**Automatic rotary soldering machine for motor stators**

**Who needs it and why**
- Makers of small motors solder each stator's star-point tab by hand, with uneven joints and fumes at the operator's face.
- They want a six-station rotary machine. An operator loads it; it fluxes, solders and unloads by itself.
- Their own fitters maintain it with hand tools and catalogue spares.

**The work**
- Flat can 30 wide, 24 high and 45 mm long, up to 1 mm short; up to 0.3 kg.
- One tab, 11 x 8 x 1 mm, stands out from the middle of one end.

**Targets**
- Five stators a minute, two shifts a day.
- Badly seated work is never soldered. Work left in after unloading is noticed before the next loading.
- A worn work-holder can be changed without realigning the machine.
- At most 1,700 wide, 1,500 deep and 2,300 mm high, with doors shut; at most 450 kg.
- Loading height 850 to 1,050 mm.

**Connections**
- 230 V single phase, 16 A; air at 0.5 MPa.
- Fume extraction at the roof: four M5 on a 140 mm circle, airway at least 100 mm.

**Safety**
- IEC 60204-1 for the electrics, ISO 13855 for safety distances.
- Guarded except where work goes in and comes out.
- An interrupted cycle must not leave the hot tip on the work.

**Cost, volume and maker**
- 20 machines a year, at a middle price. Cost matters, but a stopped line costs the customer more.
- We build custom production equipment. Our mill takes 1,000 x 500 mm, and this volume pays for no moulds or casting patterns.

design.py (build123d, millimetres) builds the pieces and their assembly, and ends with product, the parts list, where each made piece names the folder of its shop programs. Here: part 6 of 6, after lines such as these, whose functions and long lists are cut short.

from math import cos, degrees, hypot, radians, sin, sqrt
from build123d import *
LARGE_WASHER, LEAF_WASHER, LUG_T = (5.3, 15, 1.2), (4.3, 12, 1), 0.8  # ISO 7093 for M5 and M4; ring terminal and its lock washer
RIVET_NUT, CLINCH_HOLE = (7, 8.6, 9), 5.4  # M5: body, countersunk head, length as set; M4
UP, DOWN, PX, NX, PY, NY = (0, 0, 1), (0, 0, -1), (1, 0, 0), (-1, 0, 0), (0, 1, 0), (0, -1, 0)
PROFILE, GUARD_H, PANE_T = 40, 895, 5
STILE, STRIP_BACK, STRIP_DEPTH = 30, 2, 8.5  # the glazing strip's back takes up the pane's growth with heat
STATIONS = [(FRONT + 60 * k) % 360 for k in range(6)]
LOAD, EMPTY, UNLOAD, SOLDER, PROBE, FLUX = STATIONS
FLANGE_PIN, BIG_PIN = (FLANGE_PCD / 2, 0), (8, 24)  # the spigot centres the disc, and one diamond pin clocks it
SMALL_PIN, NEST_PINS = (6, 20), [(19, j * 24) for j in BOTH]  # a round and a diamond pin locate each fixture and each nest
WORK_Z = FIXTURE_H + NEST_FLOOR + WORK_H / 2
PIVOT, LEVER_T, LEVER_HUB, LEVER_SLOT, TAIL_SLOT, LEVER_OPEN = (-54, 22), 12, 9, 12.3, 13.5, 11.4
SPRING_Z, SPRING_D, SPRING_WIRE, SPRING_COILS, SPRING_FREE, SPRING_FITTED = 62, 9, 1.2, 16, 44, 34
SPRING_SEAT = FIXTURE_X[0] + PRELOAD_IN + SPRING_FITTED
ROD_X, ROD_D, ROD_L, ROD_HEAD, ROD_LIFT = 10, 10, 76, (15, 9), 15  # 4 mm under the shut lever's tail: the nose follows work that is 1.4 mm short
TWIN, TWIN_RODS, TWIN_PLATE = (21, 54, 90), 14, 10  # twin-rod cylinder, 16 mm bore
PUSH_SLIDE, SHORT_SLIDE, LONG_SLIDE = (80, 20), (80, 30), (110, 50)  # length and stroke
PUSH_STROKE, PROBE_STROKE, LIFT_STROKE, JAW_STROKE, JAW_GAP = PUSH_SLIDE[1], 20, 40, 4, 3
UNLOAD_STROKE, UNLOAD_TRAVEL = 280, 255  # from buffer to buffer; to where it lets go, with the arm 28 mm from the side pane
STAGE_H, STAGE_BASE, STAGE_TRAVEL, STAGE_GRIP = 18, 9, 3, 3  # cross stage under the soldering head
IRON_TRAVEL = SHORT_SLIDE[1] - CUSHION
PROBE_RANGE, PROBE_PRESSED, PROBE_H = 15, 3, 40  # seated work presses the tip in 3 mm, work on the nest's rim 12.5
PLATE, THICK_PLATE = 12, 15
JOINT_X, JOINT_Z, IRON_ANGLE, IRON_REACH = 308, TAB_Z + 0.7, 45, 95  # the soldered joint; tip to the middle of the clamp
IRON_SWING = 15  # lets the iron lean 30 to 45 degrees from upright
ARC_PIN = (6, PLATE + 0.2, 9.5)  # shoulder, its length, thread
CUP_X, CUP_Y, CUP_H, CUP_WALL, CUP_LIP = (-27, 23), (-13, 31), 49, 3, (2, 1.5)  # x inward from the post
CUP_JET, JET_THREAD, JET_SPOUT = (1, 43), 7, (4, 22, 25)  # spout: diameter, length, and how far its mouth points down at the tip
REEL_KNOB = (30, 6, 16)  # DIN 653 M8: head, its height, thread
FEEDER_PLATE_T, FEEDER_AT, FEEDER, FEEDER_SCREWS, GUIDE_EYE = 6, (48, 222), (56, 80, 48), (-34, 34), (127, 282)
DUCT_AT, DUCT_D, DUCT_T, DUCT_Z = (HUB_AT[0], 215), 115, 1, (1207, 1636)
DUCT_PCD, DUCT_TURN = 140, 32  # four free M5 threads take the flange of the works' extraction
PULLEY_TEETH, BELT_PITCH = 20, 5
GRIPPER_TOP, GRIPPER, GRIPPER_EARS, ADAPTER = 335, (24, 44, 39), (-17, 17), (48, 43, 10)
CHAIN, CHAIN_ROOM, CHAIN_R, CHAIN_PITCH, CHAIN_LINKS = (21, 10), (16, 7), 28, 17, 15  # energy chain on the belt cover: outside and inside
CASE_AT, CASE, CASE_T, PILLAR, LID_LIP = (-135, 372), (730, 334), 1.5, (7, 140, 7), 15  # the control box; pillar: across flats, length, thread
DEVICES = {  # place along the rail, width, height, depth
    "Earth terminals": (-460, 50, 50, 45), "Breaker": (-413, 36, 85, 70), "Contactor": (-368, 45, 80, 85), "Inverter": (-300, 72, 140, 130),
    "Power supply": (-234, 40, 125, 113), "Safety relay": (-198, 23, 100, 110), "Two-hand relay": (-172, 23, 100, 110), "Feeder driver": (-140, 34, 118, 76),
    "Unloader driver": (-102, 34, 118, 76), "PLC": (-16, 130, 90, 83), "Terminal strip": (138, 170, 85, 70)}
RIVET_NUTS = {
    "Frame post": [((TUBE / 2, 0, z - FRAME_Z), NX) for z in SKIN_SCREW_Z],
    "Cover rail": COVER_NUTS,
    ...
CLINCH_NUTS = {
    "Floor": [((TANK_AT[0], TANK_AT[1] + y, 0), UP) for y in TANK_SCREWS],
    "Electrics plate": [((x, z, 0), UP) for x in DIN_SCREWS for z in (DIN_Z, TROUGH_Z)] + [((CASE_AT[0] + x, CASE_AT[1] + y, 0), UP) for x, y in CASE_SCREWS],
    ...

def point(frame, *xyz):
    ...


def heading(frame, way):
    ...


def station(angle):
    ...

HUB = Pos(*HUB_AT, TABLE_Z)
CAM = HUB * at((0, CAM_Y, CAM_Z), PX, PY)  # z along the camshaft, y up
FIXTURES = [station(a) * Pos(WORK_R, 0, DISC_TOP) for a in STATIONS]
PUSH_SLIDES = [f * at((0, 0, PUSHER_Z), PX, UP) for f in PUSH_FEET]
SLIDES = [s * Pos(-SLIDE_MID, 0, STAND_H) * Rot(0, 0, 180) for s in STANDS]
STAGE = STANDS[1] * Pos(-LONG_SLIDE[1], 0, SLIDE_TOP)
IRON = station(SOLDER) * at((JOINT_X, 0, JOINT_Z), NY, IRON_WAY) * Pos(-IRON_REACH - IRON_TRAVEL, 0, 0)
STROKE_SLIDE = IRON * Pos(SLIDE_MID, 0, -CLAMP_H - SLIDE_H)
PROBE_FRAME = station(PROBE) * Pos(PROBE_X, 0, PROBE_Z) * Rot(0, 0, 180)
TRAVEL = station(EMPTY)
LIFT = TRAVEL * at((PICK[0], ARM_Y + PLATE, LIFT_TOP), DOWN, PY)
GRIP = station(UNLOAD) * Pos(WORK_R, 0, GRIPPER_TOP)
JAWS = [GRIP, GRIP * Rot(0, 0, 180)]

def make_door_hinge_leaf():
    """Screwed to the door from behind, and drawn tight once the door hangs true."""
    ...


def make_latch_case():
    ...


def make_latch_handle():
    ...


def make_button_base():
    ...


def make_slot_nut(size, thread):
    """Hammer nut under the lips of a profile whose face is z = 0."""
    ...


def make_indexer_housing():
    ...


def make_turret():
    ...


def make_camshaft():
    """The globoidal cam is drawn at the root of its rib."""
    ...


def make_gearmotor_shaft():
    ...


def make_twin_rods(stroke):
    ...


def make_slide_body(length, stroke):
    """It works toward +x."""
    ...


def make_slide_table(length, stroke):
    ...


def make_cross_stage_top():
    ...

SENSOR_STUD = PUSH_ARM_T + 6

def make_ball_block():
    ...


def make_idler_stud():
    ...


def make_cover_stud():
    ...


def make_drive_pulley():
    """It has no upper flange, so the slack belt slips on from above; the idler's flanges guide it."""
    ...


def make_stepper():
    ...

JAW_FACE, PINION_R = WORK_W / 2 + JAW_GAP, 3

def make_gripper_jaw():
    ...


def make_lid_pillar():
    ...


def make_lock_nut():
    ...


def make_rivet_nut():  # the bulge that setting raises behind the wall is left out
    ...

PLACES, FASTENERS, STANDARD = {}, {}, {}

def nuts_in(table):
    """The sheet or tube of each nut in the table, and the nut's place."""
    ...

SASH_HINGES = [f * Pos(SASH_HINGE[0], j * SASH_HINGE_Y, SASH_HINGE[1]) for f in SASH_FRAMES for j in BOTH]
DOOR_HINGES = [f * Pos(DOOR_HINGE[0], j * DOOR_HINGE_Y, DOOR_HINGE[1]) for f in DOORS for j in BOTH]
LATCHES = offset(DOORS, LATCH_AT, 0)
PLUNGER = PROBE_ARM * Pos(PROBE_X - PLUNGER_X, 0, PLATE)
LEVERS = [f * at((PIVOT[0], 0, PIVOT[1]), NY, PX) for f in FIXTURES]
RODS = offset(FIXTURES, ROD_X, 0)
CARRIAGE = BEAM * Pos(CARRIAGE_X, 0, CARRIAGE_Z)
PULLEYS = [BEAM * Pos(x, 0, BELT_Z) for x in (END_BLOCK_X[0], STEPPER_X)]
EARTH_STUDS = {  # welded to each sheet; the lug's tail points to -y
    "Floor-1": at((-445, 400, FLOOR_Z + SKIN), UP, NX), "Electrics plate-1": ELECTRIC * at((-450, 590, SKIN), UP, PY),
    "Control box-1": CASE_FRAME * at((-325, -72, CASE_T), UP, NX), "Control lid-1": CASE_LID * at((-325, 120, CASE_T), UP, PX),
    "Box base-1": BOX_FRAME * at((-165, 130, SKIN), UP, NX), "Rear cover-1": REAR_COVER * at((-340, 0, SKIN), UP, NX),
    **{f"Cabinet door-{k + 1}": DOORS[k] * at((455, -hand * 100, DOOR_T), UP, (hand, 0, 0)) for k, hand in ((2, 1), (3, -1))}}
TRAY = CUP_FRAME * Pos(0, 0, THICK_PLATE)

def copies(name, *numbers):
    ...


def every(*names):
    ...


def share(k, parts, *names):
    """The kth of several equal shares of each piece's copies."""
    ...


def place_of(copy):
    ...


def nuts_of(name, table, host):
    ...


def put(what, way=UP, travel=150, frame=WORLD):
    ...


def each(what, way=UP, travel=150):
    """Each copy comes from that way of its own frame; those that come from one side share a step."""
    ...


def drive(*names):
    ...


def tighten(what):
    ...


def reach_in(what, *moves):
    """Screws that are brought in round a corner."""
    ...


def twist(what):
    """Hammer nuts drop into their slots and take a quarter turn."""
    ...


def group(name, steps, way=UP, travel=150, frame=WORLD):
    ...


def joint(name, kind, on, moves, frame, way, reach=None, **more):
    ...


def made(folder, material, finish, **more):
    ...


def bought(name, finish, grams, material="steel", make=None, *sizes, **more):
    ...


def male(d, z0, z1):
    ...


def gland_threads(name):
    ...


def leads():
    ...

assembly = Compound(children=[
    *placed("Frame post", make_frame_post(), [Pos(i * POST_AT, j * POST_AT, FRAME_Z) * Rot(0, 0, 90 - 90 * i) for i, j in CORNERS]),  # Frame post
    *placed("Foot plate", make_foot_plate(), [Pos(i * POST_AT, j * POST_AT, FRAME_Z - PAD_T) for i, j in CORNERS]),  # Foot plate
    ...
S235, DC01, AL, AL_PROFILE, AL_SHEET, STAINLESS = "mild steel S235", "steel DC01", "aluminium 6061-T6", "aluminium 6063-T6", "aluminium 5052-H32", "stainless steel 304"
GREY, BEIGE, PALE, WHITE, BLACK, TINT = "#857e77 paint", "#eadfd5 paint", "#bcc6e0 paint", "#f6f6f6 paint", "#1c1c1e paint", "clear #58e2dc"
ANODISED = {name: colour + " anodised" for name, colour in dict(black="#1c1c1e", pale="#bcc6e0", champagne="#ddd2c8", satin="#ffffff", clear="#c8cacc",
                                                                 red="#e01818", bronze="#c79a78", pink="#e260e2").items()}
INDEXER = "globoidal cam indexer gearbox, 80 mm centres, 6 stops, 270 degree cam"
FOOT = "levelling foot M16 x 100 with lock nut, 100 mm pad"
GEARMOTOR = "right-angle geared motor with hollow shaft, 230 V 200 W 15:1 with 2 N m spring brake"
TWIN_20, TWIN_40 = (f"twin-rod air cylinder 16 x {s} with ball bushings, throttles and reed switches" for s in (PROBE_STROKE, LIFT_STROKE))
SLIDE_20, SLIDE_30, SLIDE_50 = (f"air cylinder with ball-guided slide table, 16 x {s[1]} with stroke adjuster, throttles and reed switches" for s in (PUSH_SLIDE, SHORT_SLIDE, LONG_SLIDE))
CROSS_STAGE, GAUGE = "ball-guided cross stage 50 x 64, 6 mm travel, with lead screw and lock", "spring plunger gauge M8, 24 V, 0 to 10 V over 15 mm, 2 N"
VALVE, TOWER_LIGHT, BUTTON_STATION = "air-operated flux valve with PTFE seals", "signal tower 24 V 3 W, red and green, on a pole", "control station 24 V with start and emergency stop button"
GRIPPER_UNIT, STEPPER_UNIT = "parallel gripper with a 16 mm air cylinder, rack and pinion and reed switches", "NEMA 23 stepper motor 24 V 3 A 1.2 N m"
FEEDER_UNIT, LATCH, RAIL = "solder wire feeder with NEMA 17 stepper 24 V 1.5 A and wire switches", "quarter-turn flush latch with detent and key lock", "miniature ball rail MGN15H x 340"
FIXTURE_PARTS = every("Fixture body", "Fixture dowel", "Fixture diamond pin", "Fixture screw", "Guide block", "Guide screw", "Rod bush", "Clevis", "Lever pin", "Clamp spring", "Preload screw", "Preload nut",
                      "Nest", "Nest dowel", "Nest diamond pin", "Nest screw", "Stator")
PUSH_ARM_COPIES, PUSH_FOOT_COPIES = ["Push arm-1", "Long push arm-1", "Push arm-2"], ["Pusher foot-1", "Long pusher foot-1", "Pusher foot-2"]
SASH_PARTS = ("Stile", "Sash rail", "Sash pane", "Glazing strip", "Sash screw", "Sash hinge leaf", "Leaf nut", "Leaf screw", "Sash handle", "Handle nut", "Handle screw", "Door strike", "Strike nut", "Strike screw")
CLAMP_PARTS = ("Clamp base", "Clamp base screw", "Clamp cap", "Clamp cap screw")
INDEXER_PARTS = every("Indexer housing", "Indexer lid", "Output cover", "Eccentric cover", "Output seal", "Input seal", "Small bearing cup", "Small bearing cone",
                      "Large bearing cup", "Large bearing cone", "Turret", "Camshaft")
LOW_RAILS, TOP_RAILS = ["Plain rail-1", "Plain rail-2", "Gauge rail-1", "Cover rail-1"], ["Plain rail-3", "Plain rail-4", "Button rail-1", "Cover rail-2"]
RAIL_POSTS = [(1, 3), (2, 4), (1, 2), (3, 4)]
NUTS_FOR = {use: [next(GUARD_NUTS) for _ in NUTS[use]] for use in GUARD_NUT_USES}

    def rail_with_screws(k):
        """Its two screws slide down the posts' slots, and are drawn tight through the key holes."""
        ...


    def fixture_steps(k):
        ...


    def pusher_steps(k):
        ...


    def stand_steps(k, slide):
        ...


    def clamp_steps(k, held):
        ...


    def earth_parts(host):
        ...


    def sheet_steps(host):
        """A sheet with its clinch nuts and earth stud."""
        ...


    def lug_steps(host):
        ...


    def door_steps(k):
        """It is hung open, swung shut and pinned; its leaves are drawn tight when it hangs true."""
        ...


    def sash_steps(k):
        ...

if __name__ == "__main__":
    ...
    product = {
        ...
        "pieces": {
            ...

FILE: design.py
            **{name: made(name.lower().replace(" ", "_"), material, finish) for material, finish, names in (
                (S235, GREY, ("Frame post", "Foot plate", "Top pad", "Plain rail", "Cover rail", "Gauge rail", "Button rail", "Upright", "Mullion")),
                (DC01, GREY, ("Electrics plate", "Control box", "Control lid", "Air plate", "Side skin", "Left skin", "Rear cover", "Cabinet door", "Button bracket", "Fan bracket")),
                (DC01, "#c6bdb5 paint", ("Floor",)),
                (DC01, BLACK, ("Chain bracket",)),
                (DC01, "zinc steel", ("Door strike", "Dwell flag", "Box base", "Belt clamp", "Switch flag")),
                (S235, "zinc steel", ("Latch tongue",)),
                (AL, BEIGE, ("Table plate",)),
                (AL, ANODISED["champagne"], ("Fixture body", "Guide block")),
                (AL, ANODISED["satin"], ("Disc", "Probe deck")),
                (AL, ANODISED["pale"], ("Stand base", "Sensor block", "Probe upright", "Push arm", "Long push arm", "Probe arm")),
                (AL, ANODISED["clear"], ("Motor adapter", "Flange foot", "Tall post", "Nozzle upright", "Cleaning cup", "Mast", "Reel spindle", "Beam saddle", "Gripper adapter")),
                (AL, ANODISED["black"], ("Clevis", "Pusher foot", "Long pusher foot", "Pusher upright", "Stand top", "Slide shoe", "Head upright", "End block", "Motor mount", "Carriage", "Unloader arm")),
                (AL, ANODISED["red"], ("Clamp base", "Clamp cap")),
                (AL_PROFILE, ANODISED["black"], ("Guard post", "Sill", "Side header", "Cross header", "Roof bar", "Long hanger", "Short hanger", "Shelf rail", "Stile", "Sash rail")),
                (AL_PROFILE, ANODISED["clear"], ("Beam",)),
                (AL_SHEET, WHITE, ("Shelf", "Box cover", "Feeder plate", "Belt skirt")),
                (AL_SHEET, BLACK, ("Belt cover", "Belt strip")),
                (STAINLESS, "stainless steel", ("Duct", "Hood", "Duct flange", "Duct ring", "Chute", "Cup lid", "Dross tray")),
                ("PC", TINT, ("Sash pane", "Left roof", "Right roof", "Front pane")),
                ("PC", "clear #9c9ccc", ("Side pane",)),
                ("alloy steel 42CrMo4", "blackened steel", ("Lever", "Push rod")),
                ("spring steel", "steel", ("Clamp spring",)),
                ("phenolic laminate", "#3c1f3a plastic", ("Nest",)),
                ("acetal (POM)", "white plastic", ("Finger",))) for name in names},
            "Stand post": made("post", AL, ANODISED["bronze"]),
            "Pink post": made("post", AL, ANODISED["pink"]),
            **{name: bought("large washer ISO 7093 for M5", "zinc steel", 1.5) for name in ("Latch washer", "Roof washer", "Front washer", "Skin washer", "Partition washer")},
            "Door leaf washer": bought("large washer ISO 7093 for M4", "zinc steel", 0.8),
            **{name: bought(f"hardened diamond locating pin {d} m6 x {length}", "steel", grams) for name, (d, length), grams in (
                ("Disc diamond pin", BIG_PIN, 8), ("Fixture diamond pin", SMALL_PIN, 4), ("Nest diamond pin", SMALL_PIN, 4))},
            "Arc pin": bought("shoulder screw ISO 7379, 6 x 12, M5", "blackened steel", 6, threads=male(5, 0, -ARC_PIN[2])),
            "Reel knob": bought("knurled thumb screw DIN 653 M8 x 16", "zinc steel", 38, threads=male(8, 0, -REEL_KNOB[2])),
            "Lid pillar": bought("hexagon spacer stud M4 x 140", "zinc steel", 46, "steel", make_lid_pillar, threads=male(4, 0, -PILLAR[2])),
            "Cable entry": bought("snap-in cable entry plate IP54 for a 63 mm hole, 13 cables", "light grey plastic", 28, "PA6"),
            "Lead bush": bought("snap-in cable bush for a 22 mm hole", "black plastic", 4, "PA6"),
            "Chute liner": bought("self-adhesive cushion strip 5 mm with a PTFE skin", "white plastic", 20, "foam"), "Chute pad": bought("self-adhesive foam pad 10 mm", "black rubber", 3, "foam"),
            "Chute sensor": bought("photoelectric sensor 24 V with background suppression, set to 50 mm, with edge clip", "black plastic", 6, "PBT"),
            "Door stop": bought("door stop for slot 8", "#bcc6e0 plastic", 16, "PA6"),
            "Operator panel": bought("operator panel 24 V with touch screen, reset button and key selector", "light grey plastic", 900, "ABS"),
            "Skirt spacer": bought("spacer sleeve 5.3 x 12 x 11", "aluminium", 2.7, "aluminium"),
            "Rivet nut": bought("countersunk rivet nut M5", "zinc steel", 1.4, "steel", make_rivet_nut),
            "Earth stud": bought("weld stud ISO 13918 M4 x 6", "copper", 0.7, threads=male(4, LUG_T + 6, LUG_T)),
            "Edge trim": bought("edge clip strip with steel core", "black plastic", 40, "PVC"), "Door foam": bought("self-adhesive foam strip 20 x 3", "black rubber", 3, "foam"),
            "Glazing strip": bought("glazing channel for a 5 mm pane in slot 6", "black rubber", 60, "rubber"),
            "Levelling foot": bought(FOOT, "#e6e9f5 paint", 900, threads=male(16, 139, 62)), "Lock nut": bought(FOOT, "zinc steel", 19, "steel", make_lock_nut),
            "Guard nut": bought("hammer nut M5 for slot 8", "zinc steel", 5, "steel", make_slot_nut, PROFILE, 5),
            "Beam nut": bought("hammer nut M5 for slot 8", "zinc steel", 5, "steel", make_slot_nut, PROFILE, 5),
            "Rail nut": bought("hammer nut M3 for slot 8", "zinc steel", 5, "steel", make_slot_nut, PROFILE, 3),
            "Hanger nut": bought("hammer nut M6 for slot 8", "zinc steel", 4, "steel", make_slot_nut, PROFILE, 6),
            **{name: bought("hammer nut M4 for slot 6", "zinc steel", 2, "steel", make_slot_nut, STILE, 4) for name in ("Leaf nut", "Handle nut", "Strike nut")},
            "Door hinge": bought("cranked weld-on hinge 48 mm, frame half", GREY, 90), "Door hinge leaf": bought("screw-on hinge 48 mm, door half", "zinc steel", 22, "steel", make_door_hinge_leaf),
            "Sash hinge": bought("profile hinge 40/30", BLACK, 45, "zinc"), "Sash hinge leaf": bought("profile hinge 40/30", BLACK, 40, "zinc"),
            "Latch case": bought(LATCH, BLACK, 150, "zinc", make_latch_case), "Latch handle": bought(LATCH, "chrome", 70, "zinc", make_latch_handle),
            "Sash handle": bought("bow handle 104 mm", "#1d4a66 plastic", 35, "PA6"),
            "Pane clip": bought("glazing clip for slot 8", "black plastic", 9, "PA6"),
            "Grommet": bought("cable grommet for a 32 mm hole", "black rubber", 4, "rubber"),
            "Earth lug": bought("ring terminal M4 for the earth wire", "tin", 0.8, "copper"), "Earth washer": bought("serrated lock washer DIN 6798 for M4", "zinc steel", 0.3),
            "Door switch": bought("door safety switch 24 V with a 40 N holding magnet", "black plastic", 40, "PA6"),
            "DIN rail": bought("DIN rail 35 x 7.5", "zinc steel", 240), "Wire trough": bought("wiring trough 40 x 60", "grey plastic", 280, "PVC"),
            "Earth terminals": bought("earth terminal blocks, 12 ways, with rail clip", "#9bbf30 plastic", 110, "PA6"),
            "Breaker": bought("overcurrent and residual-current breaker 230 V 16 A 30 mA, with rail clip", "white plastic", 220, "PA6"),
            "Contactor": bought("contactor, four poles 230 V 16 A, coil 24 V, with rail clip", "grey plastic", 350, "PA6"),
            "Inverter": bought("inverter 230 V 400 W with safe torque off and brake output, with rail clip", "dark grey plastic", 1000, "PC"),
            "Power supply": bought("power supply 230 V to 24 V 150 W, with rail clip", "aluminium", 600, "aluminium"),
            "Safety relay": bought("safety relay 24 V for stop buttons and doors, with monitored reset and rail clip", "yellow plastic", 200, "PA6"),
            "Two-hand relay": bought("two-hand relay 24 V, ISO 13851 type III C, with rail clip", "yellow plastic", 200, "PA6"),
            "Feeder driver": bought("stepper driver 24 V 2 A with safe torque off, with rail clip", "#1f5c34 paint", 280, "aluminium"),
            "Unloader driver": bought("stepper driver 24 V 4.2 A with safe torque off, with rail clip", "#1f5c34 paint", 280, "aluminium"),
            "PLC": bought("PLC 24 V, 40 inputs, 32 outputs, one analogue input, with rail clip", "light grey plastic", 650, "PC"),
            "Terminal strip": bought("three-deck terminal blocks 24 V, 96 ways, with 2 A fuses and rail clip", "grey plastic", 560, "PA6"),
            "Valve manifold": bought("manifold of solenoid valves 24 V 0.6 W: four 3/2, six bistable 5/2 and one spring-return 5/2 with its own air supply, two with pilot checks", "aluminium", 1700, "aluminium"),
            "Air set": bought("air service unit G1/4: shut-off, filter-regulator, pressure switch, soft-start and dump valve 24 V", "light grey paint", 900, "aluminium"),
            "Air reserve": bought("air reservoir 0.1 l, 1 MPa, with check valve, hand vent and bracket", "aluminium", 250, "aluminium"),
            "Flux tank": bought("pressure pot 1.5 l with regulator and relief valve", "stainless steel", 1700, "stainless steel"),
            "Pressure gauge": bought("pressure gauge 40 mm, 1 MPa, on a stud", "white plastic", 60, "brass", threads=male(5, 0, -RIVET_NUT[2])),
            "Isolator": bought("lockable main switch 230 V 20 A in a closed case", "yellow plastic", 130, "PA6", threads=gland_threads("Isolator")),
            "Mains inlet": bought("panel inlet IEC 60309 230 V 16 A in a closed case", "blue plastic", 110, "PA6", threads=gland_threads("Mains inlet")),
            "Air inlet": bought("bulkhead air coupling G1/4", "brass", 160, "brass"),
            "Fan": bought("fan 120 x 38, 24 V 5 W", "black plastic", 280, "PBT"), "Fan guard": bought("wire guard for a 120 mm fan", "#555555 paint", 35),
            "Button base": bought(BUTTON_STATION, "white plastic", 70, "ABS", make_button_base), "Button lid": bought(BUTTON_STATION, "#9f9cdc plastic", 45, "ABS"),
            "Start button": bought(BUTTON_STATION, "black plastic", 40, "PA6"), "Stop button": bought(BUTTON_STATION, "#5a1010 plastic", 40, "PA6"),
            "Lamp": bought("LED tube lamp 24 V 7 W", "#b9ecc6 plastic", 220, "PC"),
            "Heater controller": bought("soldering iron controller 230 V 400 W with fuse and over-temperature cut-out", "dark grey paint", 2200),
            "Tower foot": bought(TOWER_LIGHT, BLACK, 70, "aluminium"), "Tower pole": bought(TOWER_LIGHT, "#e4e4e4 plastic", 180, "ABS"),
            "Green tier": bought(TOWER_LIGHT, "#10c818 plastic", 50, "PC"), "White tier": bought(TOWER_LIGHT, "#e4e4e4 plastic", 50, "PC"),
            "Red tier": bought(TOWER_LIGHT, "#e86468 plastic", 50, "PC"), "Tower cap": bought(TOWER_LIGHT, "white plastic", 30, "ABS"),
            "Indexer housing": bought(INDEXER, "#d4d4d4 paint", 9500, "cast iron", make_indexer_housing), "Indexer lid": bought(INDEXER, "#d4d4d4 paint", 270),
            "Output cover": bought(INDEXER, "blackened steel", 720), "Eccentric cover": bought(INDEXER, "blackened steel", 290),
            "Output seal": bought(INDEXER, "black rubber", 12, "rubber"), "Input seal": bought(INDEXER, "black rubber", 7, "rubber"),
            "Small bearing cup": bought(INDEXER, "steel", 55), "Small bearing cone": bought(INDEXER, "steel", 100),
            "Large bearing cup": bought(INDEXER, "steel", 95), "Large bearing cone": bought(INDEXER, "steel", 180),
            "Turret": bought(INDEXER, PALE, 2900, "steel", make_turret), "Camshaft": bought(INDEXER, "steel", 2200, "steel", make_camshaft),
            "Gearmotor": bought(GEARMOTOR, "#c9ccd0 paint", 6200, "aluminium"), "Gearmotor shaft": bought(GEARMOTOR, "steel", 520, "steel", make_gearmotor_shaft),
            "Dwell switch": bought("inductive proximity switch 24 V", "black plastic", 25, "PBT"),
            "Rod bush": bought("sintered bronze bush 10 x 14 x 16", "bronze", 8, "bronze"), "Lever bush": bought("sintered bronze bush 6 x 10 x 12", "bronze", 4, "bronze"),
            "Stator": bought("workpiece: flat stator can 30 x 24 x 45 with one star-point tab", "#5c2f5c paint", 110, prop=True),
            "Short cylinder": bought(TWIN_20, PALE, 230, "aluminium"), "Short cylinder rods": bought(TWIN_20, "aluminium", 70, "aluminium", make_twin_rods, PROBE_STROKE),
            "Pusher slide": bought(SLIDE_20, PALE, 250, "aluminium", make_slide_body, *PUSH_SLIDE),
            "Pusher slide table": bought(SLIDE_20, PALE, 150, "aluminium", make_slide_table, *PUSH_SLIDE),
            "Cross stage": bought(CROSS_STAGE, BLACK, 95, "aluminium"), "Cross stage top": bought(CROSS_STAGE, BLACK, 80, "aluminium", make_cross_stage_top),
            "Lift cylinder": bought(TWIN_40, PALE, 220, "aluminium"), "Lift rods": bought(TWIN_40, "aluminium", 85, "aluminium", make_twin_rods, LIFT_STROKE),
            "Short slide": bought(SLIDE_30, "dark grey paint", 260, "aluminium", make_slide_body, *SHORT_SLIDE),
            "Short slide table": bought(SLIDE_30, "aluminium", 150, "aluminium", make_slide_table, *SHORT_SLIDE),
            "Long slide": bought(SLIDE_50, "dark grey paint", 350, "aluminium", make_slide_body, *LONG_SLIDE),
            "Long slide table": bought(SLIDE_50, "aluminium", 190, "aluminium", make_slide_table, *LONG_SLIDE),
            "Station sensor": bought("laser photoelectric sensor 24 V with background suppression, set to 80 mm, on an M6 stud", "#e260e2 plastic", 12, "PBT", threads=male(6, -SENSOR_STUD, 0)),
            "Photo eye": bought("two-beam laser photoelectric sensor 24 V with background suppression, set to 207 mm", "red plastic", 10, "PBT"),
            "Plunger": bought(GAUGE, "stainless steel", 24, "stainless steel", threads=male(8, 0, -PLATE)), "Plunger tip": bought(GAUGE, "steel", 4),

            "Flux valve": bought(VALVE, WHITE, 260, "aluminium"), "Valve cap": bought(VALVE, "#e8e878 plastic", 15, "PTFE"), "Valve needle": bought(VALVE, "blackened steel", 2.5, "stainless steel"),
            "Lower elbow": bought(VALVE, "#e08078 plastic", 6, "PP"), "Upper elbow": bought(VALVE, "#68c868 plastic", 6, "PP"),
            "Soldering iron": bought("robot soldering iron 400 W with thermocouple and a 4 N spring cushion of 6 mm", "stainless steel", 190, "stainless steel"),
            "Wire needle": bought("solder wire needle with holder", "aluminium", 30, "aluminium"),
            "Air jet": bought("air jet fitting M5 with a slanted mouth", "brass", 6, "brass", threads=male(5, 0, -JET_THREAD)),
            "Solder reel": bought("reel of solder wire 1 mm, 500 g", "dark grey plastic", 520, "PS"),
            "Wire feeder": bought(FEEDER_UNIT, "dark grey paint", 420, "aluminium"), "Feed wheel": bought(FEEDER_UNIT, "steel", 25),
            "Wire eye": bought("wire guide post M4", "dark grey plastic", 8, "acetal", threads=male(4, 0, -FEEDER_PLATE_T)),
            "Ball rail": bought(RAIL, "steel", 360), "Ball block": bought(RAIL, "steel", 90, "steel", make_ball_block),
            "Idler stud": bought("idler T5, 20 teeth, on a ball-bearing stud", "steel", 20, "steel", make_idler_stud, threads=male(6, 0, -10)),
            "Idler": bought("idler T5, 20 teeth, on a ball-bearing stud", "aluminium", 30, "aluminium"),
            "Cover stud": bought("spacer stud M6 to M4 x 28", "zinc steel", 17, "steel", make_cover_stud, threads=male(6, 0, -10)),
            "Stepper": bought(STEPPER_UNIT, "#b4b6bc paint", 1050, "steel", make_stepper), "Stepper shaft": bought(STEPPER_UNIT, "steel", 35),
            "Drive pulley": bought("timing pulley T5, 20 teeth, 8 mm bore", "aluminium", 35, "aluminium", make_drive_pulley),
            "Toothed plate": bought("toothed clamp plate for a T5 x 10 belt", "aluminium", 4.5, "aluminium"),
            "Belt": bought("timing belt T5-1000 x 10", "black rubber", 24, "rubber"),
            "Energy chain": bought(f"energy chain 7 x 16, R{CHAIN_R}, {CHAIN_LINKS} links, with end brackets and strain relief", "black plastic", 28, "PA6"),
            "End switch": bought("inductive proximity switch 24 V with slot clip", "grey plastic", 8, "PA6"),
            "Arm valves": bought("two bistable 5/2 solenoid valves 24 V 0.6 W with pilot checks, on a sub-base", "dark grey plastic", 70, "aluminium"),
            "Gripper": bought(GRIPPER_UNIT, "aluminium", 105, "aluminium"), "Gripper jaw": bought(GRIPPER_UNIT, "steel", 20, "steel", make_gripper_jaw),
            "Gripper pinion": bought(GRIPPER_UNIT, "steel", 2)},
        "bodies": {
            "frame": ["Table plate-1"],
            "disc": every("Disc", "Disc diamond pin", "Disc screw", "Turret", "Large bearing cone") + ["Small bearing cone-3"] + FIXTURE_PARTS,
            "camshaft": every("Camshaft", "Gearmotor shaft", "Collar screw", "Dwell flag", "Flag screw") + copies("Small bearing cone", 1, 2),
            **{f"lever {k + 1}": share(k, 6, "Lever", "Lever bush") for k in range(6)},
            **{f"rod {k + 1}": share(k, 6, "Push rod", "Rod clip") for k in range(6)},
            **{f"pusher {k + 1}": [PUSH_ARM_COPIES[k], f"Toe screw-{k + 1}", f"Pusher slide table-{k + 1}", *share(k, 4, "Arm screw"), *every("Station sensor", "Sensor nut") * (k == 1)] for k in range(3)},
            "probe": share(3, 4, "Arm screw") + every("Short cylinder rods", "Probe arm", "Plunger"), "plunger tip": every("Plunger tip"),
            "flux": share(0, 2, "Short slide table", "Slide shoe", "Shoe screw", "Upright screw") + share(0, 3, *CLAMP_PARTS) + share(1, 3, *CLAMP_PARTS)
            + every("Nozzle upright", "Flux valve", "Valve cap", "Valve needle", "Lower elbow", "Upper elbow"),
            "approach": every("Long slide table", "Cross stage", "Stage screw"),
            "across": share(1, 2, "Slide shoe", "Shoe screw", "Upright screw") + every("Cross stage top", "Head upright"),
            "head": ["Short slide-2"] + every("Arc screw", "Arc washer", "Arc pin"),
            "stroke": ["Short slide table-2"] + share(2, 3, *CLAMP_PARTS) + every("Soldering iron", "Wire needle", "Needle screw"),
            "feed wheel": every("Feed wheel"),
            "carriage": every("Ball block", "Carriage", "Carriage washer", "Carriage screw", "Toothed plate", "Belt clamp", "Belt clamp screw", "Switch flag", "Switch flag screw", "Unloader arm", "Unloader arm screw", "Arm valves", "Arm valve screw", "Lift cylinder")
            + share(1, 2, "Cylinder screw") + every("Chain bracket", "Chain bracket screw") + share(0, 2, "Chain screw") + nuts_of("Clinch nut", CLINCH_NUTS, "Chain bracket-1"),
            "drive pulley": every("Stepper shaft", "Drive pulley", "Pulley screw"), "idler": every("Idler"),
            "lift": every("Lift rods", "Gripper adapter", "Lift screw", "Gripper", "Gripper screw"),
            "pinion": every("Gripper pinion"),
            **{f"jaw {k + 1}": share(k, 2, "Gripper jaw", "Finger", "Finger screw") for k in range(2)},
            **{f"door {k + 1}": share(k, 4, "Cabinet door", "Door hinge leaf", "Door leaf washer", "Door leaf screw", "Latch case", "Latch case screw") + earth_parts(f"Cabinet door-{k + 1}") for k in range(4)},
            **{f"latch {k + 1}": share(k, 4, "Latch handle", "Latch tongue", "Latch washer", "Latch screw") for k in range(4)},
            **{f"sash {k + 1}": share(k, 4, *SASH_PARTS) for k in range(4)}},
        "joins": [  # the frame is MIG welded; the frame halves of the hinges (on one rod), duct and hood are TIG welded; earth studs are stud welded
            *[[rail, f"Frame post-{n}", "weld"] for rails in (LOW_RAILS, TOP_RAILS) for rail, posts in zip(rails, RAIL_POSTS) for n in posts],
            *[[f"{plate}-{n}", f"Frame post-{n}", "weld"] for plate in ("Foot plate", "Top pad") for n in range(1, 5)],
            *[[cross, rail, "weld"] for cross in copies("Plain rail", 5, 6) for rail in TOP_RAILS[2:]],
            *[["Floor-1", rail, "weld"] for rail in LOW_RAILS],
            *[[f"Upright-{k + 1}", other, "weld"] for k in range(4) for other in (LOW_RAILS[2 + k // 2], f"Plain rail-{5 + k % 2}")],
            *[[f"Mullion-{k + 1}", rails[k], "weld"] for k in range(2) for rails in (LOW_RAILS, TOP_RAILS)],
            *[[f"Foot nut-{n}", f"Foot plate-{n}", "weld"] for n in range(1, 5)], *[[stud, host, "weld"] for stud, host in zip(copies("Earth stud"), EARTH_STUDS)],
            *[[hinge, f"Frame post-{n}", "weld"] for k, n in enumerate((2, 4, 3, 1)) for hinge in share(k, 4, "Door hinge")],
            *[[nut, host, how] for name, table, how in (("Rivet nut", RIVET_NUTS, "crimp"), ("Clinch nut", CLINCH_NUTS, "press")) for nut, (host, _) in zip(copies(name), nuts_in(table))],
            ["Door foam-1", "Mullion-2", "glue"], ["Door foam-2", "Mullion-1", "glue"], ["Edge trim-1", "Electrics plate-1", "clamp"], ["Edge trim-2", "Air plate-1", "clamp"],
            *[[c, host, "snap"] for name, host in (("Cable entry", "Control box-1"), ("Lead bush", "Table plate-1")) for c in copies(name)],
            ["Dross tray-1", "Cleaning cup-1", "rests"], ["Chute liner-1", "Chute-1", "glue"], ["Chute pad-1", "Chute-1", "glue"], ["Chute sensor-1", "Chute-1", "clamp"],
            ["Grommet-1", "Shelf-1", "snap"], ["Hood-1", "Duct-1", "weld"], ["Duct flange-1", "Duct-1", "weld"],
            *[[f"{name}-1", "DIN rail-1", "clamp"] for name in DEVICES],
            *[[c, "Table plate-1", "press"] for c in every("Indexer dowel")],
            *[[c, "Disc-1", "press"] for c in every("Disc diamond pin", "Fixture dowel", "Fixture diamond pin")],
            *[[bush, f"Guide block-{k + 1}", "press"] for k in range(6) for bush in share(k, 6, "Rod bush")],
            *[[f"{a}-{n}", f"{b}-{n}", "press"] for a, b in (("Lever bush", "Lever"), ("Lever pin", "Clevis"), ("Hinge pin", "Door hinge"),
                                                              ("Nest dowel", "Nest"), ("Nest diamond pin", "Nest")) for n in range(1, len(PLACES[a]) + 1)],
            *[[f"Rod clip-{n}", f"Push rod-{n}", "snap"] for n in range(1, 7)],
            *[[f"Stator-{n}", f"Nest-{n}", "rests"] for n in range(1, 7)],  # the lever also presses each to the nest's wall with 40 N
            *[[held, f"Clamp cap-{k + 1}", "clamp"] for k, held in enumerate(every("Flux valve", "Soldering iron"))],
            *[[f"Buffer-{n}", f"End block-{n}", "glue"] for n in (1, 2)], *[[c, "Beam-1", "clamp"] for c in copies("End switch")],
            *[[c, "Side pane-1", "clamp"] for c in copies("Pane clip")],
            *[[f"Pane clip-{k + 1}", rail, "clamp"] for k, rail in enumerate(["Side header-1"] * 3 + ["Sill-1"] * 2 + ["Guard post-4"] * 2 + ["Guard post-2"])]],
        "joints": [
            joint("index", "hinge", "frame", "disc", HUB, DOWN), joint("camshaft", "hinge", "frame", "camshaft", CAM, UP),
            *[joint(f"pusher {k + 1}", "slide", "frame", f"pusher {k + 1}", PUSH_SLIDES[k], PX, [0, PUSH_STROKE]) for k in range(3)],
            *[joint(f"rod {k + 1}", "slide", "disc", f"rod {k + 1}", RODS[k], UP, [0, ROD_LIFT]) for k in range(6)],
            *[joint(f"clamp {k + 1}", "hinge", "disc", f"lever {k + 1}", LEVERS[k], UP, [0, LEVER_OPEN]) for k in range(6)],
            joint("flux", "slide", "frame", "flux", SLIDES[0], PX, [0, SHORT_SLIDE[1]]),
            joint("probe", "slide", "frame", "probe", PROBE_FRAME * Pos(TWIN[0] / 2, 0, TWIN[2]), DOWN, [0, PROBE_STROKE]),
            joint("plunger", "slide", "probe", "plunger tip", PLUNGER, UP, [0, PROBE_RANGE], holds_by="load"),
            joint("iron approach", "slide", "frame", "approach", SLIDES[1], PX, [-LONG_SLIDE[1], 0]),
            joint("iron across", "slide", "approach", "across", STAGE, PY, [-STAGE_TRAVEL, STAGE_TRAVEL], holds_by=["Cross stage-1", "Cross stage top-1"]),
            joint("iron angle", "hinge", "across", "head", station(SOLDER) * Pos(JOINT_X, 0, JOINT_Z), NY, [0, IRON_SWING], holds_by=["Arc screw-1", "Head upright-1"]),
            joint("iron stroke", "slide", "head", "stroke", STROKE_SLIDE, PX, [0, SHORT_SLIDE[1]]),
            joint("wire feed", "hinge", "frame", "feed wheel", place_of("Feed wheel-1"), UP),
            joint("unloader", "slide", "frame", "carriage", CARRIAGE, PX, [0, UNLOAD_STROKE]),
            joint("drive pulley", "hinge", "frame", "drive pulley", PULLEYS[1], UP), joint("idler", "hinge", "frame", "idler", PULLEYS[0], UP),
            joint("lift", "slide", "carriage", "lift", LIFT * Pos(TWIN[0] / 2, 0, TWIN[2]), UP, [0, LIFT_STROKE]),
            *[joint(name, "slide", "lift", f"jaw {k + 1}", JAWS[k] * Pos(0, 0, -GRIPPER[2]), NY, [0, JAW_STROKE]) for k, name in enumerate(("grip", "second jaw"))],
            joint("jaw pinion", "hinge", "lift", "pinion", GRIP * Pos(0, 0, 5 - GRIPPER[2]), DOWN),
            *[joint(f"latch {k + 1}", "hinge", f"door {k + 1}", f"latch {k + 1}", LATCHES[k], UP, [0, 90], holds_by=[f"Latch case-{k + 1}", f"Latch handle-{k + 1}"]) for k in range(4)],
            *[joint(f"door {k + 1}", "hinge", "frame", f"door {k + 1}", DOOR_HINGES[2 * k], NY, [0, 180], after={f"latch {k + 1}": 90}, holds_by="hand") for k in range(4)],
            *[joint(f"guard door {k + 1}", "hinge", "frame", f"sash {k + 1}", SASH_HINGES[2 * k], NY, [0, 180], holds_by="hand") for k in range(4)]],  # shut, each is held by its switch's magnet
        "stops": [*[{"joint": "unloader", "at": end, "between": ["Carriage-1", buffer]} for end, buffer in zip((0, UNLOAD_STROKE), copies("Buffer"))],
                  *[{"joint": f"rod {n}", "at": end, "between": [f"{piece}-{n}", f"Guide block-{n}"]} for n in range(1, 7) for end, piece in ((0, "Push rod"), (ROD_LIFT, "Rod clip"))]],
        "couples": [
            {"follows": "camshaft", "drive": "index", "ratio": len(STATIONS), "between": ["Camshaft-1", "Turret-1"], "unit": True},  # the mean: the cam indexes in 270 degrees and dwells for 90
            {"follows": "drive pulley", "drive": "unloader", "ratio": 360 / (PULLEY_TEETH * BELT_PITCH), "between": ["Drive pulley-1", "Belt clamp-1"], "belt": "Belt-1"},
            {"follows": "idler", "drive": "drive pulley", "between": ["Idler-1", "Drive pulley-1"], "belt": "Belt-1"},
            {"follows": "jaw pinion", "drive": "grip", "ratio": degrees(1) / PINION_R, "between": ["Gripper pinion-1", "Gripper jaw-1"], "unit": True},
            {"follows": "second jaw", "drive": "jaw pinion", "ratio": radians(PINION_R), "between": ["Gripper jaw-2", "Gripper pinion-1"], "unit": True}],
        "followers": [*[{"joint": f"rod {n}", "between": [f"Push rod-{n}", *copies("Toe screw")], "toward": -1} for n in range(1, 7)],
                      *[{"joint": f"clamp {n}", "between": [f"Lever-{n}", f"Push rod-{n}"], "toward": -1} for n in range(1, 7)]],
        "slings": [["Energy chain-1", "frame", "carriage"]],  # a band of links, screwed to both, that folds as the carriage runs
        "springs": [{"copy": f"Clamp spring-{k + 1}", "from": ["disc", point(f, SPRING_SEAT - SPRING_FITTED, 0, SPRING_Z)], "to": [f"lever {k + 1}", point(f, SPRING_SEAT, 0, SPRING_Z)]}
                    for k, f in enumerate(FIXTURES)],
        "drives": [
            {"joint": "index", "by": ["Gearmotor-1", "Gearmotor shaft-1"], "rated": 70, "peak": 110, "speed": 211, "brake": True},
            *[{"joint": f"pusher {n}", "by": [f"Pusher slide-{n}", f"Pusher slide table-{n}"], "rated": 85, "peak": 100, "speed": 100} for n in (1, 2, 3)],
            {"joint": "probe", "by": ["Short cylinder-1", "Short cylinder rods-1"], "rated": 150, "peak": 180, "speed": 100},
            {"joint": "flux", "by": ["Short slide-1", "Short slide table-1"], "rated": 85, "peak": 100, "speed": 100},
            {"joint": "iron approach", "by": ["Long slide-1", "Long slide table-1"], "rated": 85, "peak": 100, "speed": 200},
            {"joint": "iron stroke", "by": ["Short slide-2", "Short slide table-2"], "rated": 85, "peak": 100, "speed": 50},
            {"joint": "wire feed", "by": ["Wire feeder-1", "Feed wheel-1"], "rated": 0.3, "peak": 0.4, "speed": 172},
            {"joint": "unloader", "by": ["Stepper-1", "Stepper shaft-1"], "rated": 50, "peak": 75, "speed": 300},
            {"joint": "lift", "by": ["Lift cylinder-1", "Lift rods-1"], "rated": 150, "peak": 180, "speed": 150},
            {"joint": "grip", "by": ["Gripper-1", "Gripper jaw-1"], "rated": 35, "peak": 42, "speed": 50}],
        "tools": [{"on": "Gripper-1", "at": point(GRIP, 0, 0, -68), "payload_kg": 0.3}, {"on": "Soldering iron-1", "at": point(IRON, IRON_REACH, 0, 0), "payload_kg": 0.5},
                  {"on": "Nest-1", "at": point(FIXTURES[0], 0, 0, WORK_Z), "payload_kg": 0.3}],
        # 230 V 16 A: inlet, isolator, breaker. From the breaker: the 24 V supply (1 A), and through the contactor the inverter (3 A) and the heater controller (2 A).
        #   The earth terminals take the inlet's earth and a wire each from frame, electrics plate, control box and lid, rear cover, table, upper box and both left doors.
        #   Inverter to gearmotor and its brake: one 7-core cable, 1.2 A. Heater controller to iron and thermocouple: one silicone cable.
        # 24 V 6.3 A from the supply: PLC, operator panel, both relays, terminal strip, and through two poles of the contactor both stepper drivers.
        #   Unloader driver (4.2 A) to its stepper (3 A); feeder driver (2 A) to the feeder (1.5 A).
        #   PLC outputs: the manifold's multicore, inverter, drivers, heater controller; by the terminal strip the arm's valves, tower, lamp and fan.
        #   PLC inputs, by the terminal strip: dwell switch, station sensor, plunger gauge, both end switches, the feeder's wire switches, chute sensor,
        #   and the reed switches of each cylinder and of the gripper. Times, wire length, flux shot and the iron's temperature are set at the operator panel, which also jogs.
        # Stop circuit: both stop buttons and, by the terminal strip, the four door switches feed the safety relay. It drops the contactor, the dump valve and the two-hand relay,
        #   and the brake falls in; the iron lifts on air from its reserve, and pilot checks hold iron, probe, lift and gripper. The panel's button resets it, and the air comes back through the soft-start valve.
        # Two-hand circuit: the front pane is open for loading, so disc and stations move only while both start buttons are held. Letting go opens the two-hand relay, which cuts
        #   the safe torque off inputs of inverter and drivers, the brake's release and the supply of all valve coils. Mains, heater and air stay on, and the bistable valves
        #   stay as they are: pusher 1, raised as the last move of a cycle, keeps the load clamp open. The nearer shrouded button is 255 mm from the fixtures, so by
        #   ISO 13855 the disc must stop within 0.15 s: relay 0.02, brake 0.03 and run-down under its 2 N m 0.09 s, to be measured on each machine before release.
        #   Only the iron stroke has a spring-return valve: without current it lifts the hot iron off the work.
        #   Work that eye or gauge rejects is not soldered or unloaded: it rides back to the operator.
        # Air, 0.5 MPa: inlet, air set, manifold; two hoses to each cylinder and to the iron's reserve, one to each flux valve, the cleaning cup, the flux tank and the arm's valves.
        # In the energy chain lie a 4 x 2.5 polyurethane tube and a chain cable that is rated for bends of 5 diameters.
        # The duct's flange goes to the works' extraction. The table is shimmed level on its four pads. Set screws and all screws on moving parts go in with threadlocker.
        "cables": leads(),
        "order": [
            *sheet_steps("Floor-1"), *put(LOW_RAILS[:1], NX), *put(LOW_RAILS[1:2], PX), *put(LOW_RAILS[2:3], NY), *put(LOW_RAILS[3:], PY),
            *put(copies("Frame post"), UP, 700), *[s for n in range(1, 5) for s in group(f"foot {n}", put(copies("Foot plate", n)) + put(copies("Foot nut", n)), DOWN, 40)],
            *put(copies("Top pad"), UP, 30), *put(every("Upright", "Mullion"), UP, 650),
            *[s for rail in TOP_RAILS for s in put([rail], UP, 100)], *put(copies("Plain rail", 5, 6), UP, 100), *each(copies("Door hinge"), DOWN, 40),
            *each(copies("Rivet nut"), UP, 15), *lug_steps("Floor-1"),
            *[s for k in range(4) for s in put(share(k, 4, "Levelling foot", "Lock nut"), DOWN, 60)],
            *group("electrics", sheet_steps("Electrics plate-1") + put(["Edge trim-1"], UP, 20) + lug_steps("Electrics plate-1") + group("control box", sheet_steps("Control box-1"), NX, 40)
                   + each(copies("Lid pillar"), UP, 150) + each(copies("Cable entry"), UP, 20) + put(every("DIN rail", "Wire trough"), NX) + drive("Panel screw") + lug_steps("Control box-1")
                   + put(every(*DEVICES), NX))[:1],
            {"put": ["@electrics"], "path": [[-60, 0, 0], [0, -1300, 0]]},
            *group("air", sheet_steps("Air plate-1") + put(["Edge trim-2"], UP, 20) + put(every("Valve manifold", "Air set", "Air reserve"), PX, 80) + tighten(copies("Air unit screw")[:6]))[:1],
            {"put": ["@air"], "path": [[60, 0, 0], [0, -1300, 0]]},
            *each(copies("Partition washer"), UP, 15), *drive("Partition screw"), *put(["Flux tank-1"], UP, 700), *tighten(copies("Air unit screw")[6:]), *put(["Pressure gauge-1"], UP, 20),
            *group("lid", sheet_steps("Control lid-1") + lug_steps("Control lid-1"))[:1], {"put": ["@lid"], "path": [[-30, 0, 0], [0, -1200, 0]]}, *drive("Lid screw", "Spare screw"),
            *put(["Fan bracket-1"], NY), *put(copies("Button bracket"), NY), *drive("Bracket screw"), *put(["Fan-1"], NY), *put(["Fan guard-1"], NY), *drive("Fan screw"),
            *put(["Fan guard-2"], PY, 30), *each(copies("Fan nut"), UP, 15),
            *[s for k in range(2) for s in put(share(k, 2, "Button base", "Button lid", "Start button", "Stop button"), NY)], *drive("Button box screw"),
            *group("table", put(["Table plate-1"]) + put(copies("Earth lug")[-1:], DOWN) + put(copies("Earth washer")[-1:], DOWN) + drive("Earth screw")
                   + put(every("Indexer dowel", "Lead bush"), UP, 40)), *drive("Table screw"),
            *group("indexer", put(INDEXER_PARTS) + put(["Motor adapter-1"], NX) + drive("Adapter screw") + put(every("Gearmotor", "Gearmotor shaft"), NX) + drive("Gearmotor screw", "Collar screw")
                   + put(["Dwell switch-1"], PX) + drive("Dwell switch screw") + put(["Dwell flag-1"], PX) + drive("Flag screw")),
            *reach_in(copies("Underside screw")[:4], (0, 0, -300), (0, -900, 0)),
            *group("disc", put(["Disc-1"]) + put(every("Fixture dowel", "Fixture diamond pin"), UP, 30) + put(["Disc diamond pin-1"], DOWN, 30)), *drive("Disc screw"),
            *[s for k in range(6) for s in fixture_steps(k)],
            *[s for k in range(3) for s in pusher_steps(k)],
            *[s for k, held in enumerate(every("Tall post") + copies("Pink post", 3, 4)) for s in
              group(f"post {k + 1}", put([held]) + put(copies("Flange foot", k + 1), DOWN) + tighten(copies("Lower post screw", k + 5)))], *drive("Flange screw"),
            *stand_steps(0, share(0, 2, "Short slide", "Short slide table")), *stand_steps(1, every("Long slide", "Long slide table")),
            *put(every("Cross stage", "Cross stage top")), *drive("Stage screw"), *put(copies("Slide shoe")), *drive("Shoe screw"),
            *put(["Nozzle upright-1"]), *tighten(share(0, 2, "Upright screw")),
            *[s for k, elbow in enumerate(every("Lower elbow", "Upper elbow")) for s in clamp_steps(k, share(k, 2, "Flux valve", "Valve cap", "Valve needle") + [elbow])],
            *put(every("Sensor block", "Cleaning cup")), *tighten(copies("Upper post screw", 9, 10)), *each(["Photo eye-1"], PY, 30), *drive("Eye screw"), *each(["Air jet-1"], UP, 30),
            *put(["Cup lid-1"], UP, 20), *drive("Cup lid screw"), *group("tray", put(["Dross tray-1"]) + each(["Tray screw-1"], UP, 12) + each(["Tray knob-1"], UP, 15))[:1],
            {"put": ["@tray"], "path": [[0, 0, CUP_LIP[1] + 0.2], list(Vector(heading(TRAY, NY)) * 60)]},
            *group("solder head", put(["Head upright-1"]) + put(share(1, 2, "Short slide", "Short slide table"), UP, 40, IRON) + each(copies("Arc pin"), UP, 30) + each(copies("Arc washer"), UP, 15) + drive("Arc screw")
                   + clamp_steps(2, ["Soldering iron-1"]) + put(["Wire needle-1"], UP, 40, IRON) + drive("Needle screw")),
            *tighten(share(1, 2, "Upright screw")),
            *group("feeder", put(["Mast-1"]) + put(["Feeder plate-1"], NY) + drive("Mast screw") + put(["Reel spindle-1"], NY) + drive("Spindle screw") + put(["Solder reel-1"], NY, 60) + put(["Reel knob-1"], NY, 30)
                   + put(every("Wire feeder", "Feed wheel"), NY) + drive("Feeder screw") + put(["Wire eye-1"], NY), UP, 400),
            *group("probe", put(["Probe deck-1"]) + put(["Probe upright-1"]) + tighten(share(3, 4, "Edge screw")) + put(copies("Pink post", 1, 2), DOWN) + tighten(copies("Upper post screw", 5, 6))
                   + put(every("Short cylinder", "Short cylinder rods")) + tighten(share(0, 2, "Cylinder screw")) + put(["Probe arm-1"]) + tighten(share(3, 4, "Arm screw")) + put(every("Plunger", "Plunger tip")), UP, 300),
            *reach_in(copies("Underside screw", 5, 6), (0, 0, -150), (0, -900, 0)), *reach_in(copies("Underside screw", 7), (0, 0, -300), (0, -1100, 0)),
            *put(copies("Guard post")), *[s for k in range(4) for s in rail_with_screws(k)], *drive("Sill screw"),
            *twist(NUTS_FOR["switch"] + NUTS_FOR["stop"]), *put(every("Door switch", "Door stop"), UP, 100), *drive("Switch screw"),
            *put(["Beam saddle-1"]), *tighten(copies("Upper post screw", 7, 8)), *put(["Beam-1"]), *drive("Beam screw"), *twist(every("Rail nut", "Beam nut")),
            *each(copies("End switch"), UP, 20), *put(every("Ball rail", "Ball block")), *tighten(copies("Rail screw")[1:]),
            {**tighten(copies("Rail screw", 1))[0], "aside": {"Ball block-1": list(Vector(heading(TRAVEL, PX)) * 60)}}, *put(copies("End block")), *drive("End block screw"),
            *each(copies("Buffer"), DOWN, 10), *put(every("Idler stud", "Idler")), *put(["Cover stud-1"]), *put(["Motor mount-1"], PX, 100, TRAVEL), *drive("Mount screw"),
            *put(every("Stepper", "Stepper shaft"), DOWN, 60), *drive("Stepper screw"), *put(["Drive pulley-1"]), *drive("Pulley screw"),
            *group("hand", put(["Unloader arm-1"]) + put(["Carriage-1"], DOWN) + drive("Unloader arm screw") + each(["Arm valves-1"]) + drive("Arm valve screw")
                   + put(every("Lift cylinder", "Lift rods"), PX, 40, LIFT) + tighten(share(1, 2, "Cylinder screw")) + put(["Gripper adapter-1"], DOWN) + drive("Lift screw")
                   + group("gripper", put(every("Gripper", "Gripper jaw", "Gripper pinion")) + each(copies("Finger"), UP, 30) + drive("Finger screw"), DOWN) + drive("Gripper screw"), UP, 300),
            *put(copies("Carriage washer"), UP, 15), *drive("Carriage screw"), *put(["Toothed plate-1"], UP, 30),
            {"put": ["Belt-1"], "in_place": "wound"},  # an endless belt: hooked round the idler and, with the motor slack, slipped down over the drive pulley
            *each(["Belt clamp-1"], UP, 30), *drive("Belt clamp screw"),
            *each(["Switch flag-1"], UP, 30), *drive("Switch flag screw"),
            *group("belt cover", sheet_steps("Belt cover-1"), UP, 250), *drive("Belt cover screw"),
            *group("chain bracket", sheet_steps("Chain bracket-1"), NY, 60, TRAVEL), *drive("Chain bracket screw"), *put(["Energy chain-1"], NY, 60, TRAVEL), *drive("Chain screw"),
            *put(["Belt strip-1"], DOWN, 60),
            *group("chute", put(["Chute-1"]) + [s for part in every("Chute liner", "Chute pad", "Chute sensor") for s in each([part], UP, 50)], PY, 30, TRAVEL), *drive("Chute screw", "Strip screw"),
            *each(copies("Skirt spacer"), UP, 15), *each(["Belt skirt-1"], UP, 20), *drive("Skirt screw"),
            *group("side pane", put(["Side pane-1"]) + each(copies("Pane clip"), DOWN, 30), UP, GUARD_H),
            *[s for k in range(4, 8) for s in rail_with_screws(k)],
            *put(["Roof bar-1"]), *put(copies("Short hanger"), DOWN, 30), *drive("Roof bar screw"),
            *twist(copies("Hanger nut")), *put(copies("Long hanger"), UP, 400), *each(copies("Hanger washer"), UP, 25), *drive("Hanger screw"),
            *put(copies("Shelf rail"), DOWN, 60), *drive("Shelf rail screw"), *twist([c for c in copies("Guard nut") if c not in NUTS_FOR["switch"] + NUTS_FOR["stop"]]),
            *group("shelf", sheet_steps("Shelf-1"))[:1], {"put": ["@shelf"], "path": [[0, 0, 5], [600, 0, 0]]}, *drive("Shelf screw"),
            *group("box", sheet_steps("Box base-1") + lug_steps("Box base-1"), UP, 400), *drive("Box screw"), *put(["Heater controller-1"], UP, 400), *drive("Controller screw"), *put(["Grommet-1"], UP, 400),
            *put(["Box cover-1"], UP, 400), *reach_in(copies("Box cover screw", 1, 2), (80, 0, 0), (0, 0, 600)), *tighten(copies("Box cover screw", 3, 4)),
            *put(["Lamp-1"], DOWN, 60), *drive("Lamp screw"),
            *group("duct", put(["Duct-1"]) + put(["Hood-1"], DOWN) + put(["Duct flange-1"], UP, 30), UP, 600),
            *put(every("Left roof", "Right roof")), *put(copies("Roof washer"), UP, 15), *drive("Roof screw"), *put(["Duct ring-1"]), *drive("Duct screw"),
            *put(every("Tower foot", "Tower pole", "Green tier", "White tier", "Red tier", "Tower cap"), PX), *drive("Tower screw"),
            *[s for k in range(4) for s in sash_steps(k)],
            *each(copies("Door foam"), DOWN, 30), *each(every("Side skin", "Left skin"), DOWN, 40), *[s for k in range(4) for s in door_steps(k)],
            *each(copies("Latch tongue"), UP, 15), *each(copies("Latch washer"), UP, 15), *drive("Latch screw"),
            *group("rear", sheet_steps("Rear cover-1") + lug_steps("Rear cover-1"), PY), *each(copies("Skin washer"), UP, 15), *drive("Skin screw"),
            *[s for k, unit in enumerate(every("Isolator", "Mains inlet")) for s in group(f"mains {k + 1}", put([unit]) + each(share(k, 2, "Gland"), UP, 20), PY)], *put(["Air inlet-1"], PY), *drive("Fitting screw"),
            *put(["Operator panel-1"], NX), *drive("Operator panel screw"),
            *put(["Front pane-1"], NY), *put(copies("Front washer"), NY, 15), *drive("Front screw")],
        "show": [
            {"move": {"pusher 1": PUSH_STROKE}, "seconds": 0.3}, {"move": {"pusher 1": 0}, "seconds": 0.4},
            {"move": {"flux": SHORT_SLIDE[1], "probe": PROBE_STROKE, "plunger": PROBE_PRESSED, "iron stroke": IRON_TRAVEL, "lift": LIFT_STROKE, "pusher 2": PUSH_STROKE}, "seconds": 0.6},
            {"move": {"wire feed": 180, "grip": JAW_GAP, "pusher 3": PUSH_STROKE}, "seconds": 0.5},
            {"move": {"flux": 0, "probe": 0, "plunger": 0, "iron stroke": 0, "lift": 0}, "seconds": 0.6},
            {"move": {"unloader": UNLOAD_TRAVEL, "iron approach": -LONG_SLIDE[1], "pusher 2": 0, "pusher 3": 0}, "seconds": 0.9},
            {"move": {"index": 60, "lift": LIFT_STROKE, "iron stroke": SHORT_SLIDE[1]}, "seconds": 0.8},
            {"move": {"grip": 0, "iron stroke": 0}, "seconds": 0.6}, {"move": {"lift": 0}, "seconds": 0.3},
            {"move": {"unloader": 0, "iron approach": 0}, "seconds": 0.9},
            {"move": {"flux": SHORT_SLIDE[1], "probe": PROBE_STROKE, "plunger": PROBE_PRESSED, "iron stroke": IRON_TRAVEL, "wire feed": 360}, "seconds": 0.6},
            {"move": {"flux": 0, "probe": 0, "plunger": 0, "iron stroke": 0}, "seconds": 0.6}, {"move": {"index": 120}, "seconds": 0.7}],
        # The watts are the rating of the supply; the machine draws about 900
        "spec": {"grams": 366000, "volts": 230, "watts": 2000, "hot": {"Soldering iron-1": 450},  # the mass is an estimate for a machine with an aluminium table
                 "mates": [["Duct flange-1", f"PCD {DUCT_PCD}"]], "flows": [{"of": "air", "in": (*DUCT_AT, DUCT_Z[0] + 5), "out": (*DUCT_AT, DUCT_Z[1] - 5), "bore": 100}]}}
